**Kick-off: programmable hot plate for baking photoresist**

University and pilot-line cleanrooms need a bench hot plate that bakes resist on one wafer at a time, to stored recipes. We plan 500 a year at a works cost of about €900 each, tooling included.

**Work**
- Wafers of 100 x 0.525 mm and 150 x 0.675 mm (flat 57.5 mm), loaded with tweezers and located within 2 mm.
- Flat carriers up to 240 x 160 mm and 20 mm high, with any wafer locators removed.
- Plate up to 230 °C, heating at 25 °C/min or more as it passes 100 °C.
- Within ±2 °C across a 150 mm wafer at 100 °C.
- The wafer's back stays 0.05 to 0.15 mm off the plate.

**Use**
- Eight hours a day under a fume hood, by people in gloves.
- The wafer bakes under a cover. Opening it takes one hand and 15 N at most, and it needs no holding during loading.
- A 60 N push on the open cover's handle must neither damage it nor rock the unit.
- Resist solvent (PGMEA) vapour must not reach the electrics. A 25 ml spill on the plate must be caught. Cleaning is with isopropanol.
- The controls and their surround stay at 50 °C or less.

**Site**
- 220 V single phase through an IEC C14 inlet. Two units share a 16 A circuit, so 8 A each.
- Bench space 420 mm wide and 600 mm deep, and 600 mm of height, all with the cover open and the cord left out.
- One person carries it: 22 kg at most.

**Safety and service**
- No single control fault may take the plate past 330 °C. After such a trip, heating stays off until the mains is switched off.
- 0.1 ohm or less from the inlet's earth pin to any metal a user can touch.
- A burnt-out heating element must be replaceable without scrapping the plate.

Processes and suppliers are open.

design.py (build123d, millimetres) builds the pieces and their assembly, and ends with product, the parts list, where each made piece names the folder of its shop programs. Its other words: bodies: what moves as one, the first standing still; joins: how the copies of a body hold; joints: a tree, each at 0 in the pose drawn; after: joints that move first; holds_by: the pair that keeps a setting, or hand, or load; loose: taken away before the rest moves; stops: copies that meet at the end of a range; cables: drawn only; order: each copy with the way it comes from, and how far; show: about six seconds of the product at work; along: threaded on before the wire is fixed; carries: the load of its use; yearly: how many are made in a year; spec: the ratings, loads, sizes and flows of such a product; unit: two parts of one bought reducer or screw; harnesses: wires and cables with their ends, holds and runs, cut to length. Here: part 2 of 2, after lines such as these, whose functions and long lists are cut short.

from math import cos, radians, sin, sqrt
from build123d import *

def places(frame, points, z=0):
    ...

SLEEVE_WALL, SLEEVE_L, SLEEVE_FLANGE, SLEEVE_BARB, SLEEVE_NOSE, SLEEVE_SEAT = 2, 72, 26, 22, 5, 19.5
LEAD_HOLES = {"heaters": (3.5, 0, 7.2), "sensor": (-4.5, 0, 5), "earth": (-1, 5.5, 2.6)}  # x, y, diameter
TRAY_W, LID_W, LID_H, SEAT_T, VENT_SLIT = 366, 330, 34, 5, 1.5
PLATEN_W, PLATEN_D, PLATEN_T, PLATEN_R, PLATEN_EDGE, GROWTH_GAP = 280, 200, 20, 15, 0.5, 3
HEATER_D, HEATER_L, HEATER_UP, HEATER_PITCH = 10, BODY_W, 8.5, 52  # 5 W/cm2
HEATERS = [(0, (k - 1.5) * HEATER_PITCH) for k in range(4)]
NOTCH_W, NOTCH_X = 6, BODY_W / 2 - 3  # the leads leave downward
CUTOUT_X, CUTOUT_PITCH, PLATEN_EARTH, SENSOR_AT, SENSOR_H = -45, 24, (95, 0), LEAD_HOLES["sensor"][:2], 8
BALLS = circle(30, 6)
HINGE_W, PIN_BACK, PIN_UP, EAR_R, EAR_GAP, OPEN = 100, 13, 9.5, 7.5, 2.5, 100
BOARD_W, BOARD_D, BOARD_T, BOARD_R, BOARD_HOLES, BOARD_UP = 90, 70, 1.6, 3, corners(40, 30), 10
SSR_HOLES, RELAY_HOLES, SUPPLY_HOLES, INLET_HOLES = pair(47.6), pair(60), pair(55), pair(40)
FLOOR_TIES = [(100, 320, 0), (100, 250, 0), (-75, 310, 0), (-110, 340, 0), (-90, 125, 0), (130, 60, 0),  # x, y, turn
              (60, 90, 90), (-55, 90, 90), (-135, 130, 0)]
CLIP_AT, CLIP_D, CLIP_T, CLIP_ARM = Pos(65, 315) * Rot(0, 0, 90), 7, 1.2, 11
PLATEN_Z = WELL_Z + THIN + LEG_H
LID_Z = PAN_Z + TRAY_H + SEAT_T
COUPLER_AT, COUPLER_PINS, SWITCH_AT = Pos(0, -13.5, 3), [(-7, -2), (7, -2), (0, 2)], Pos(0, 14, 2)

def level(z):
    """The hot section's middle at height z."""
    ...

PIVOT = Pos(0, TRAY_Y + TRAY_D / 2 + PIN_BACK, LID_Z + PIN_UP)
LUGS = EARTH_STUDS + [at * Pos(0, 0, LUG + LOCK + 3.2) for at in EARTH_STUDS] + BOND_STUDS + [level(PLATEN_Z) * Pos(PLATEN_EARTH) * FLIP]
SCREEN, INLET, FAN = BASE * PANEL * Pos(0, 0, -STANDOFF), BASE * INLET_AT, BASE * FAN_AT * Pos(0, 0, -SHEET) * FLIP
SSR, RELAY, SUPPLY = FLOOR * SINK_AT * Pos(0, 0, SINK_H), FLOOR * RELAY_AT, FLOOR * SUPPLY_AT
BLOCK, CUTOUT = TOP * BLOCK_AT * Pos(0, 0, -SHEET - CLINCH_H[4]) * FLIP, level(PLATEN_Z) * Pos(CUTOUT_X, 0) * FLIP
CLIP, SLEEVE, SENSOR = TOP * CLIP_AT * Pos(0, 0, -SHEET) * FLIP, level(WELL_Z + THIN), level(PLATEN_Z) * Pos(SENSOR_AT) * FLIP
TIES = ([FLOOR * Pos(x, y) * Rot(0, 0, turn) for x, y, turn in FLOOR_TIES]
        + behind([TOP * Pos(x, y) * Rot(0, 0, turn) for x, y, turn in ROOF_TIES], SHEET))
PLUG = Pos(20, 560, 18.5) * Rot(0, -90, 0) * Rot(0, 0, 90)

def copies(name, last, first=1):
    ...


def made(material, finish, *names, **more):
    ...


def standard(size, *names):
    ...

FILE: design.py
def unit(name, material, finish, grams, **more):
    return {"bought": name, "material": material, "finish": finish, "grams": grams, **more}


def put(names, way, travel=30):
    return {"put": [names] if isinstance(names, str) else names, "from": way, "travel": travel}


def earth(k, way):
    return put(f"Toothed washer-{k}", way), put(f"Earth nut-{k}", way)


def point(frame, *local):
    return [round(v, 2) for v in (frame * Pos(*local)).position]


def end(on, by, at, out, **more):
    return {"on": on, "by": by, "at": at, "out": out, **more}


def lug(on, k, out, **more):
    return end(on, "ring M4", point(LUGS[k - 1]), out, row=[round(v) for v in Plane(LUGS[k - 1]).z_dir], **more)


def tie(mount, bundle, **more):
    at = TIES[mount - 1]
    return {"tie": f"Tie mount-{mount}", "at": point(at, 0, 0, 4.6 + bundle / 2), "along": [round(v) for v in Plane(at).y_dir], **more}


def nose(hole):
    return {"by": "Lead sleeve-1", "at": point(SLEEVE, *LEAD_HOLES[hole][:2], SLEEVE_NOSE / 2 - SLEEVE_L), "along": BELOW}


def socket(ref):
    return {"board": "Control board-1", "ref": ref}


ABOVE, BELOW, LEFT, RIGHT, FRONT, BACK = [0, 0, 1], [0, 0, -1], [-1, 0, 0], [1, 0, 0], [0, -1, 0], [0, 1, 0]
OUTSIDE, INSIDE = [0, -sqrt(0.5), sqrt(0.5)], [0, sqrt(0.5), -sqrt(0.5)]  # square to the slope
AMPS = 6.8
LIVE, NEUTRAL, EARTH = "1 mm2 brown", "1 mm2 blue", "1 mm2 green-yellow"
HOT_SLEEVE = "white sleeve"  # silicone-coated glass braid, 2.5 kV
ROOF_MOUNTS = copies("Tie mount", len(TIES), len(FLOOR_TIES) + 1)
FAN_UNIT = "axial fan 80 x 80 x 25, 12 V, 64 m3/h"
INLET_UNIT = "C14 power entry module with two-pole rocker switch and 10 A fuse, 250 V"

product = {
    "name": "Programmable photoresist baking hot plate",
    "yearly": 500,
    "pieces": {
        **made("steel DC01", "#e6e8ea paint", "Hood", "Left side", "Right side", "Floor pan"),
        **made("stainless steel 304", "stainless steel", "Post", "Platen leg", "Heat shield", "Tray pan", "Tray cover",
               "Platen well", "Lid", "Hinge bracket", "Hinge leaf", "Ballast"),
        **made("ABS V0", "#a3a3a0 paint", "Bezel"),
        **made("foam", "black foam", "Screen gasket"),  # closed-cell EPDM, adhesive on one side
        **made("silicone", "#8c1c28 rubber", "Lead sleeve"),
        **made("aluminium 5052-H32", "aluminium", "Lid seat"),
        **made("ceramic fibre board", "white ceramic", "Floor insulation", "Edge insulation"),  # cut faces take a rigidiser by hand
        **made("ceramic Al2O3", "white ceramic", "Guide pin"),
        **made("aluminium 6061-T6", "dark grey anodised aluminium", "Platen", set=True),  # only the ball seats are set
        **made("phenolic laminate", "black plastic", "Knob"),
        **made("phosphor bronze", "bronze", "Hinge pin"),
        **made("aluminium 6063-T6", "aluminium", "Heat sink"),
        **made("FR4", "green plastic", "Control board"),
        **standard("CLINCH M3", "Relay nut"),
        **standard("CLINCH M4", "Side nut", "Rear nut", "Hood nut", "Leaf nut"),
        **standard("CLINCH M5", "Foot nut", "Tray nut", "Ballast nut"),
        **standard("STANDOFF M5x8", "Post collar"),
        **standard("STANDOFF M3x8", "Screen standoff"),
        **standard("STANDOFF M3x10", "Board standoff"),
        **standard("STUD M4x12", "Earth stud"),
        **standard("STUD M4x8", "Bond stud"),
        **standard("STUD M4x10", "Clip stud"),
        **standard("ISO7045 M3x4", "Supply screw"),
        **standard("ISO7045 M3x6", "Seat screw", "Screen screw", "Cut-out screw", "Board screw"),
        **standard("ISO7045 M3x8", "Relay screw"),
        **standard("ISO7045 M4x8", "Floor screw", "Rear screw", "Leaf screw", "Sink screw", "Earth screw"),
        **standard("ISO7045 M4x10", "SSR screw"),
        **standard("ISO7045 M4x12", "Fan screw"),
        **standard("ISO7045 M4x16", "Block screw"),
        **standard("ISO7380 M5x8", "Front screw", "Bracket screw", "Platen screw"),
        **standard("ISO7380 M5x12", "Foot screw", "Knob screw"),
        **standard("ISO7380 M5x16", "Ballast screw"),
        **standard("ISO4026 M3x4", "Heater screw"),
        **standard("ISO4762 M5x10", "Post screw"),
        **standard("ISO10642 M3x10", "Inlet screw"),
        **standard("TAPPING 3x8", "Bezel screw"),
        **standard("ISO4032 M3", "Inlet nut"),
        **standard("ISO4032 M4", "Block nut", "Earth nut", "Clip nut"),
        **standard("ISO10511 M4", "Fan nut"),
        **standard("ISO7089 M3", "Supply washer"),
        **standard("ISO7089 M4", "Clip washer"),
        **standard("ISO7089 M5", "Post washer"),
        **standard("DIN6799 4", "E-clip"),
        "Platen washer": unit("large washer ISO 7093, 5.3 x 15 x 1", "stainless steel", "stainless steel", 1.2),
        "Lead clip": unit("nylon P-clip 7 mm, 10 wide, M4, black", "PA6", "black plastic", 0.6, flexible=True),
        "Hinge washer": unit("thick washer DIN 7349, 5.3 x 15 x 2", "stainless steel", "stainless steel", 2.4),
        "Toothed washer": unit("toothed lock washer DIN 6797 A 4.3", "stainless steel", "stainless steel", 0.1),
        "Foot": unit("rubber foot 25 x 20, screw hole M5, 14 kg", "rubber", "black rubber", 9.5),  # has a moulded-in steel washer
        "Cartridge heater": unit("cartridge heater 10 x 250, 220 V 375 W, sealed end, right-angle mica leads for 450 C",
                                 "stainless steel 304", "stainless steel", 88),
        "Proximity ball": unit("sapphire ball 3 mm", "crystal sapphire", "clear", 0.06),
        "Wafer": unit("silicon wafer 150 x 0.675", "crystal silicon", "chrome", 27, prop=True),
        "Touch screen": unit("5 inch serial LCD touch display 800 x 480, 12 V 2 W", "glass", "#a9e8d0 plastic", 130),
        "Pt100 sensor": unit("Pt100 screw-in sensor M6 x 8, class A, screened three-core lead, 400 C", "stainless steel", "stainless steel", 6,
                             threads=[{"male": True, "d": 6, "pitch": 1, "from": [0, 0, 0], "to": [0, 0, -8]}]),
        "Thermal cut-out": unit("ceramic bimetal thermal cut-out, 300 C, opens when hot, 250 V 10 A", "ceramic", "white ceramic", 8),
        "Solid state relay": unit("solid state relay 25 A, 24 to 380 V AC, control 3 to 32 V DC", "plastic", "white plastic", 103),
        "Safety relay": unit("flange power relay 30 A 250 V, two poles, normally open, coil 12 V 1.7 W", "PBT", "black plastic", 86),
        "Power supply": unit("enclosed power supply 12 V 25 W, 2.1 A, 78 x 51 x 28", "aluminium", "aluminium", 170,
                             threads=[{"male": False, "d": 3, "pitch": 0.5, "from": [x, y, 0], "to": [x, y, 2]} for x, y in SUPPLY_HOLES]),
        "Fan frame": unit(FAN_UNIT, "PBT", "black plastic", 50),
        "Fan rotor": unit(FAN_UNIT, "PBT", "dark grey plastic", 35),
        "Mains inlet": unit(INLET_UNIT, "PA6", "black plastic", 28),
        "Switch rocker": unit(INLET_UNIT, "PC", "red plastic", 1.5),
        "Cord connector": unit("C13 connector of a moulded mains cord, 10 A", "PVC", "black plastic", 30),
        "Mains plug": unit("CEE 7/7 plug of a moulded mains cord, 10 A", "PVC", "black plastic", 45),
        "Terminal block": unit("porcelain terminal block, 2 poles, 4 mm2, 450 V", "porcelain", "white ceramic", 35),
        "Tie mount": unit("adhesive cable tie mount 19 x 19", "PA6", "white plastic", 0.8),
    },
    "bodies": {
        "frame": ["Hood-1"],
        "lid": ["Lid-1", "Knob-1", "Knob screw-1", *copies("Hinge leaf", 2), *copies("Leaf nut", 4), *copies("Leaf screw", 4),
                "Bond stud-4", "Toothed washer-8", "Earth nut-8"],
        "wafer": ["Wafer-1"],
        "rotor": ["Fan rotor-1"],
        "rocker": ["Switch rocker-1"],
    },
    "joins": [
        ["Left side-1", "Hood-1", "weld"], ["Right side-1", "Hood-1", "weld"],  # TIG, dressed flush
        *[[part, sheet, "press"] for sheet, parts in {  # nuts, standoffs and studs are clinched, hardened ones in 304
            "Left side-1": copies("Side nut", 3),
            "Right side-1": copies("Side nut", 6, 4),
            "Hood-1": [*copies("Screen standoff", 4), *copies("Hood nut", 2), "Earth stud-2", "Bond stud-1", "Clip stud-1"],
            "Floor pan-1": [*copies("Rear nut", 3), *copies("Foot nut", 4), *copies("Ballast nut", 4), *copies("Relay nut", 2), *copies("Board standoff", 4), "Earth stud-1"],
            "Tray pan-1": [*copies("Post collar", 4), *copies("Tray nut", 6)],
            "Platen well-1": ["Bond stud-2", "Lead sleeve-1"],
            "Tray cover-1": ["Bond stud-3"],
            "Lid-1": [*copies("Leaf nut", 4), "Bond stud-4"]}.items() for part in parts],
        ["Cord connector-1", "Mains inlet-1", "press"],  # plugged in by hand and held by its sprung contacts
        *[["Platen-1", ball, "stake"] for ball in copies("Proximity ball", len(BALLS))],
        *[[pin, "Platen-1", "rests"] for pin in copies("Guide pin", 4)],  # they are moved to the inner holes for 100 mm wafers
        ["Edge insulation-1", "Floor insulation-1", "rests"],
        ["Knob screw-1", "Knob-1", "glue"],  # thread locker for 230 C
        ["Screen gasket-1", "Touch screen-1", "glue"],
        *[[mount, "Floor pan-1", "glue"] for mount in copies("Tie mount", len(FLOOR_TIES))],
        *[[mount, "Hood-1", "glue"] for mount in ROOF_MOUNTS],
    ],
    "joints": [
        {"name": "lid", "type": "hinge", "on": "frame", "moves": "lid", "at": point(PIVOT), "axis": LEFT, "range": [0, OPEN]},
        {"name": "wafer", "type": "slide", "on": "frame", "moves": "wafer", "at": point(level(PLATEN_Z + PLATEN_T)), "axis": ABOVE,
         "range": [0, 25], "loose": True, "after": {"lid": OPEN}},  # tweezers in the groove lift it out between the guide pins
        {"name": "fan", "type": "hinge", "on": "frame", "moves": "rotor", "at": point(FAN), "axis": BACK},
        {"name": "switch", "type": "hinge", "on": "frame", "moves": "rocker", "at": point(INLET * SWITCH_AT), "axis": ABOVE,
         "range": [0, 18], "holds_by": ["Switch rocker-1", "Mains inlet-1"]},  # 0 is off
    ],
    "stops": [{"joint": "lid", "at": 0, "between": ["Lid-1", "Lid seat-1"]},
              {"joint": "lid", "at": OPEN, "between": ["Hinge leaf-1", "Hinge bracket-1"]},
              {"joint": "lid", "at": OPEN, "between": ["Hinge leaf-2", "Hinge bracket-2"]}],
    "order": [
        {"put": ["Platen-1"]},
        put(copies("Proximity ball", len(BALLS)), ABOVE),
        put(copies("Cartridge heater", 4), RIGHT, HEATER_L + 20), put(copies("Heater screw", 4), BELOW),
        put("Pt100 sensor-1", BELOW), put(copies("Platen leg", 4), BELOW),
        put("Thermal cut-out-1", BELOW), put(copies("Cut-out screw", 2), BELOW),
        put("Toothed washer-9", BELOW), put("Earth screw-1", BELOW),
        {"group": "well", "steps": [
            {"put": ["Platen well-1"]}, put("Bond stud-2", BELOW), put("Lead sleeve-1", ABOVE, 100), *earth(6, ABOVE)]},
        {"group": "cover", "steps": [
            {"put": ["Tray cover-1"]}, put("Bond stud-3", FRONT), put("Lid seat-1", ABOVE), put("@well", BELOW, 50),
            put(copies("Seat screw", 8), BELOW, 60)]},
        put("@cover", BELOW, 50), put(copies("Platen washer", 4), BELOW), put(copies("Platen screw", 4), BELOW),
        {"group": "pan", "steps": [
            {"put": ["Tray pan-1"]}, put(copies("Post collar", 4), ABOVE, 50),
            put(copies("Tray nut", 2), BACK), put(copies("Tray nut", 6, 3), FRONT),
            put("Heat shield-2", BELOW), put(copies("Post", 8, 5), BELOW), put("Heat shield-1", BELOW), put(copies("Post", 4), BELOW)]},
        {"group": "left", "steps": [{"put": ["Left side-1"]}, put(copies("Side nut", 3), ABOVE)]},
        {"group": "right", "steps": [{"put": ["Right side-1"]}, put(copies("Side nut", 6, 4), ABOVE)]},
        {"group": "screen", "steps": [{"put": ["Touch screen-1"]}, put("Screen gasket-1", OUTSIDE)]},
        {"group": "shell", "steps": [
            {"put": ["Hood-1"]}, put(copies("Screen standoff", 4), OUTSIDE), put(["Earth stud-2", "Bond stud-1", "Clip stud-1"], ABOVE),
            put(copies("Hood nut", 2), BELOW), put("@left", LEFT), put("@right", RIGHT),
            put("Bezel-1", OUTSIDE), put(copies("Bezel screw", 4), INSIDE),
            put("@screen", INSIDE, 150), put(copies("Screen screw", 4), INSIDE),
            put(copies("Block screw", 2), ABOVE),  # drawn tight, they stand as studs
            put("Terminal block-1", BELOW, 120), put(copies("Block nut", 2), BELOW), put(ROOF_MOUNTS, BELOW, 120),
            put("@pan", ABOVE), put(copies("Post washer", 4), BELOW), put(copies("Post screw", 4), BELOW),
            put("Floor insulation-1", ABOVE, 50), put("Edge insulation-1", ABOVE, 50)]},
        put("@shell", BELOW, 110), put(copies("Hinge bracket", 2), BACK), put(copies("Bracket screw", 4), BACK), put(copies("Front screw", 2), FRONT),
        put("Lead clip-1", BELOW), put("Clip washer-1", BELOW), put("Clip nut-1", BELOW), *earth(2, BELOW), *earth(5, BELOW),
        {"group": "chassis", "steps": [
            {"put": ["Floor pan-1"]}, put([*copies("Foot nut", 4), *copies("Ballast nut", 4)], ABOVE), put(copies("Rear nut", 3), FRONT),
            put([*copies("Board standoff", 4), *copies("Relay nut", 2), "Earth stud-1"], BELOW),
            put(copies("Foot", 4), BELOW), put(copies("Foot screw", 4), BELOW),
            put("Ballast-1", BELOW), put(copies("Ballast screw", 4), BELOW),
            put(["Fan frame-1", "Fan rotor-1"], FRONT), put(copies("Fan screw", 4), BACK),
            {"put": copies("Fan nut", 4)[::2], "path": [[0, -8, 0], [20, 0, 0]]},
            {"put": copies("Fan nut", 4)[1::2], "path": [[0, -8, 0], [-20, 0, 0]]},
            put(["Mains inlet-1", "Switch rocker-1"], BACK, 50), put(copies("Inlet screw", 2), BACK), put(copies("Inlet nut", 2), FRONT, 40),
            put("Heat sink-1", ABOVE), put(copies("Sink screw", 2), BELOW),
            put("Solid state relay-1", ABOVE), put(copies("SSR screw", 2), ABOVE, 40),  # on thermal paste
            put("Safety relay-1", ABOVE), put(copies("Relay screw", 2), ABOVE, 40),
            put("Power supply-1", ABOVE), put(copies("Supply washer", 2), BELOW), put(copies("Supply screw", 2), BELOW),
            put("Control board-1", ABOVE), put(copies("Board screw", 4), ABOVE),
            put(copies("Tie mount", len(FLOOR_TIES)), ABOVE), *earth(1, ABOVE), *earth(3, ABOVE)]},
        *earth(4, BELOW),  # the unit lies on its right side, with the floor pan flat beside it: all leads cross at that edge
        put("@chassis", BELOW, 130), put(copies("Floor screw", 6), BELOW), put(copies("Rear screw", 3), BACK),
        put(copies("Guide pin", 4), ABOVE), put("Wafer-1", ABOVE),  # the user lays it in under the open lid
        {"group": "lid", "steps": [
            {"put": ["Lid-1"]}, put([*copies("Leaf nut", 4), "Bond stud-4"], FRONT), put(copies("Hinge leaf", 2), BACK),
            put(copies("Leaf screw", 4), BACK), put("Knob screw-1", LEFT), put("Knob-1", RIGHT)]},
        put("@lid", ABOVE, 50), put(copies("Hinge washer", 4), ABOVE),
        put(copies("Hinge pin", 4)[::2], LEFT), put(copies("Hinge pin", 4)[1::2], RIGHT), put(copies("E-clip", 4), BACK),
        *earth(7, BACK), *earth(8, BACK), put("Cord connector-1", BACK), put("Mains plug-1", ABOVE),
    ],
    "harnesses": [
        {"name": "Heater leads", "after": "Cut-out screw-1",
         "ends": {**{f"heater {k}": end(f"Cartridge heater-{k}", "lead", point(at, NOTCH_X, 0, -HEATER_D / 2), BELOW, row=BACK, pitch=1.8)
                     for k, at in enumerate(places(level(PLATEN_Z), HEATERS, HEATER_UP), 1)},
                  "plate": lug("Earth screw-1", 9, LEFT),  # a bare nickel lug
                  "hood": lug("Earth stud-2", 2, FRONT, after="Clip nut-1", fitted_in_place=True),
                  "block": end("Terminal block-1", "ferrule", point(BLOCK, 0, -11, 10), BACK, row=RIGHT, pitch=12, after="Clip nut-1")},
         "holds": {"gather": {"at": point(level(PLATEN_Z - 9), 45, 0), "along": RIGHT}, "nose": nose("heaters"),
                   "clip": {"by": "Lead clip-1", "at": point(CLIP, -CLIP_ARM, 0, CLIP_D / 2 + CLIP_T), "along": RIGHT, "after": "Clip nut-1"}},
         "runs": [*[[f"heater {k}", mm, point(level(PLATEN_Z - 12), 100, 0.9 * y), "gather"]
                    for k, ((_, y), mm) in enumerate(zip(HEATERS, (130, 95, 95, 130)), 1)],
                  ["plate", 42, "gather"], {"via": ["gather", 115, point(SLEEVE, 4, 0, -5), "nose", 80, "clip"], "cover": HOT_SLEEVE},
                  ["clip", 75, "block"], ["clip", 95, "hood"]],
         "wires": [*[["HEAT", "block.1", f"heater {k}.1", "0.5 mm2 mica brown", AMPS / 4] for k in range(1, 5)],
                   *[["N SAFE", f"heater {k}.2", "block.2", "0.5 mm2 mica blue", AMPS / 4] for k in range(1, 5)],
                   ["PE", "plate.1", "hood.1", "1 mm2 mica green-yellow"]]},
        {"name": "Sensor lead", "after": "Cut-out screw-1",
         "ends": {"probe": end("Pt100 sensor-1", "lead", point(SENSOR, 0, 0, SENSOR_H), BELOW),
                  "trip in": end("Thermal cut-out-1", "spade 6.3", point(CUTOUT, 0, 16, 13.4), FRONT),  # bare nickel-plated steel
                  "trip out": end("Thermal cut-out-1", "spade 6.3", point(CUTOUT, 0, -16, 13.4), BACK),
                  "board": {**socket("J2"), "fitted_in_place": True, "after": "Earth nut-4"}},
         "holds": {"top": {"at": point(SLEEVE, *SENSOR_AT, -20), "along": BELOW}, "nose": nose("sensor"),
                   **{f"t{k}": tie(k, 5, after="Earth nut-4") for k in range(7, 13)}},
         "runs": [["probe", 31, "top"], ["trip in", 85, point(SLEEVE, -18, -22, 7), "top"], ["trip out", 85, point(SLEEVE, -18, 22, 7), "top"],
                  {"via": ["top", 51, "nose", 115, "t10", 96, "t11", 97, "t12", 310, [172, 175, 95], [150, 125, 35],  # service loop
                           "t7", 118, "t8", 102, "t9", 105, "board"], "cover": HOT_SLEEVE}],
         "cables": [{"kind": "3x0.14 screened glass cable", "d": 3, "from": "board", "to": "probe",
                     "cores": [["FORCE", "6", "1", "red", 0.004], ["RTD+", "5", "2", "red", 0.004], ["RTD-", "4", "3", "white", 0.004],
                               ["GND", "3", "4", "screen"]]}],
         "wires": [["+12V", "board.2", "trip in.1", "AWG24 glass red", 0.14], ["LIMIT", "trip out.1", "board.1", "AWG24 glass white", 0.14]]},
        {"name": "Tray earth", "after": "Lead sleeve-1",
         "ends": {"well": lug("Bond stud-2", 6, FRONT),  # a bare nickel lug
                  "hood": lug("Bond stud-1", 5, RIGHT, after="Clip nut-1", fitted_in_place=True)},
         "holds": {"nose": nose("earth")},
         "runs": [["well", 115, point(SLEEVE, -1, 5.5, -5), "nose", 105, "hood"]],
         "wires": [["PE", "well.1", "hood.1", "1 mm2 mica green-yellow"]]},
        {"name": "Lid earth", "after": "E-clip-1",
         "ends": {"tray": lug("Bond stud-3", 7, RIGHT), "lid": lug("Bond stud-4", 8, RIGHT)},
         "runs": [["tray", 115, "lid"]],
         "wires": [["PE", "tray.1", "lid.1", "1 mm2 silicone green-yellow"]]},
        {"name": "Inlet links", "after": "Tie mount-1",
         "ends": {"inlet": end("Mains inlet-1", "spade 4.8", point(INLET, 0, -15.5, -32), FRONT, row=RIGHT, pitch=14),
                  "switch": end("Mains inlet-1", "spade 4.8", point(INLET, 0, 10.5, -32), FRONT, row=RIGHT, pitch=8)},
         "runs": [["inlet", 45, "switch"]],
         "wires": [["L in", "inlet.1", "switch.1", LIVE, AMPS], ["N in", "inlet.2", "switch.2", NEUTRAL, AMPS]]},
        {"name": "Inlet earth", "after": "Tie mount-1",
         "ends": {"inlet": end("Mains inlet-1", "spade 4.8", point(INLET, 0, -11.5, -32), FRONT), "floor": lug("Earth stud-1", 1, FRONT)},
         "runs": [["inlet", 85, "floor"]],
         "wires": [["PE", "inlet.1", "floor.1", EARTH]]},
        {"name": "Mains", "after": "Earth nut-1",
         "ends": {"switch": end("Mains inlet-1", "spade 4.8", point(INLET, 0, 17.5, -32), FRONT, row=RIGHT, pitch=8),
                  "line": end("Safety relay-1", "spade 6.3", point(RELAY, 18, 0, 35), ABOVE, row=BACK, pitch=16),
                  "load": end("Safety relay-1", "spade 6.3", point(RELAY, 2, 0, 35), ABOVE, row=BACK, pitch=16),
                  "ssr": end("Solid state relay-1", "fork", point(SSR, 24.3, 0, 15), RIGHT, row=ABOVE,
                             pins={"1": point(SSR, 24.3, -12.7, 15), "2": point(SSR, 24.3, 12.7, 15)}),
                  "supply": end("Power supply-1", "ferrule", point(SUPPLY, 35, -7.62, 16.5), BACK, row=LEFT, pitch=7.62),
                  "block": end("Terminal block-1", "ferrule", point(BLOCK, 0, 11, 10), FRONT, row=RIGHT, pitch=12),
                  "floor": lug("Earth stud-1", 3, LEFT), "hood": lug("Earth stud-2", 4, RIGHT)},
         "holds": {"t1": tie(1, 7.5), "t2": tie(2, 7)},
         "runs": [["switch", 115, "t1", 72, "t2", 135, "supply"], ["ssr", 100, "t1"], ["floor", 85, "t1"], ["t1", 150, "line"], ["t1", 175, "load"],
                  ["t2", 270, [105, 145, 75], "block"], ["t1", 270, [150, 260, 75], "hood"]],  # service loops
         "wires": [["L", "switch.1", "line.1", LIVE, AMPS], ["N", "switch.2", "line.2", NEUTRAL, AMPS], ["L SAFE", "load.1", "ssr.1", LIVE, AMPS],
                   ["HEAT", "ssr.2", "block.1", LIVE, AMPS], ["N SAFE", "load.2", "block.2", NEUTRAL, AMPS],
                   ["L", "switch.1", "supply.1", LIVE, 0.1], ["N", "switch.2", "supply.2", NEUTRAL, 0.1],
                   ["PE", "floor.1", "supply.3", EARTH], ["PE", "floor.1", "hood.1", EARTH]]},
        {"name": "Board supply", "after": "Earth nut-3",
         "ends": {"supply": end("Power supply-1", "ferrule", point(SUPPLY, 35, 11.43, 16.5), BACK, row=RIGHT, pitch=7.62), "board": socket("J1")},
         "runs": [["supply", 85, "board"]],
         "wires": [["VIN", "supply.1", "board.1", "AWG20 red", 0.5], ["GND", "supply.2", "board.2", "AWG20 black", 0.5]]},
        {"name": "Relay drive", "after": "Earth nut-3",
         "ends": {"board": socket("J4"),
                  "coil": end("Safety relay-1", "spade 4.8", point(RELAY, -18, 0, 35), ABOVE, row=BACK, pitch=16),
                  "ssr": end("Solid state relay-1", "fork", point(SSR, -24.3, 0, 15), LEFT, row=ABOVE,
                             pins={"3": point(SSR, -24.3, 12.7, 15), "4": point(SSR, -24.3, -12.7, 15)})},
         "holds": {"t3": tie(3, 3)},
         "runs": [["board", 90, "coil"], ["board", 100, "t3", 90, "ssr"]],
         "wires": [["LIMIT", "board.1", "coil.1", "AWG22 orange", 0.14], ["COIL", "board.2", "coil.2", "AWG22 grey", 0.14],
                   ["LIMIT", "board.3", "ssr.3", "AWG22 red", 0.012], ["SSR", "board.4", "ssr.4", "AWG22 white", 0.012]]},
        {"name": "Fan lead", "after": "Earth nut-3",
         "ends": {"board": socket("J5"), "fan": end("Fan frame-1", "lead", point(FAN, 40, 0, 12), LEFT, row=ABOVE, pitch=1.5)},
         "holds": {"t4": tie(4, 2.6)},
         "runs": [["board", 120, "t4", 145, "fan"]],
         "wires": [["+12V", "board.1", "fan.1", "AWG26 red", 0.18], ["GND", "board.2", "fan.2", "AWG26 black", 0.18]]},
        {"name": "Screen lead", "after": "Earth nut-3",
         "ends": {"board": socket("J3"), "screen": end("Touch screen-1", "JST XH 4", point(SCREEN, -50, 0, -BOARD_T - 7), INSIDE, row=RIGHT)},
         "holds": {"t5": tie(5, 3.4), "t6": tie(6, 3.4)},
         "runs": [["board", 75, "t5"], {"via": ["t5", 300, [-60, 60, 25], [100, 30, 25], "t6", 290, [90, 110, 50], [-30, 88, 50], "screen"],
                                        "cover": "braid"}],  # service loop
         "wires": [["+12V", "board.1", "screen.1", "AWG26 red", 0.17], ["TX>RX", "board.2", "screen.2", "AWG26 yellow"],
                   ["RX>TX", "board.3", "screen.3", "AWG26 white"], ["GND", "board.4", "screen.4", "AWG26 black", 0.17]]},
        {"name": "Mains cord",
         "ends": {"unit": end("Mains inlet-1", "C13", point(INLET * COUPLER_AT, 0, 0, 52), BACK, drawn="Cord connector-1"),
                  "wall": end("Mains plug-1", "mould", point(PLUG), RIGHT)},
         "runs": [["unit", 1500, [250, 630, 4], [540, 680, 4], [630, 790, 4], [520, 880, 4], [260, 740, 4], "wall"]],
         "cables": [{"kind": "3x1 mains cable", "d": 7, "from": "unit", "to": "wall",
                     "cores": [["L in", "1", "1", "brown", AMPS], ["N in", "2", "2", "blue", AMPS], ["PE", "3", "3", "green-yellow"]]}]},
    ],
    "show": [{"move": {"switch": 18}, "seconds": 0.4}, {"light": True, "seconds": 0.6},
             {"move": {"lid": OPEN, "fan": 1080}, "seconds": 1.5}, {"move": {"wafer": 25, "fan": 1800}, "seconds": 1},
             {"move": {"wafer": 0, "fan": 2520}, "seconds": 1}, {"move": {"lid": 0, "fan": 3600}, "seconds": 1.5}],
    "carries": [{"on": ["Platen-1"], "newtons": 20}],
    "spec": {"size": [None, None, LID_Z + LID_H], "volts": 220, "watts": 1500, "range_c": [25, 260], "wafer": 150,
             "hot": {**dict.fromkeys(copies("Cartridge heater", 4), 305), "Platen-1": 260}, "mates": [["Wafer-1", "wafer 150"]],
             "loads": [{"joint": "lid", "newtons": 60}],
             "wetted": ["Platen-1", "Lid seat-1", "Lid-1", "Tray cover-1", "Platen well-1", "Lead sleeve-1", "Knob screw-1", "Bond stud-4",
                        *copies("Leaf nut", 4), *copies("Leaf screw", 4), *copies("Proximity ball", len(BALLS)), *copies("Guide pin", 4),
                        *copies("Platen leg", 4), *copies("Cartridge heater", 4)],
             "meets": ["PGMEA vapour", "isopropanol"]},
}
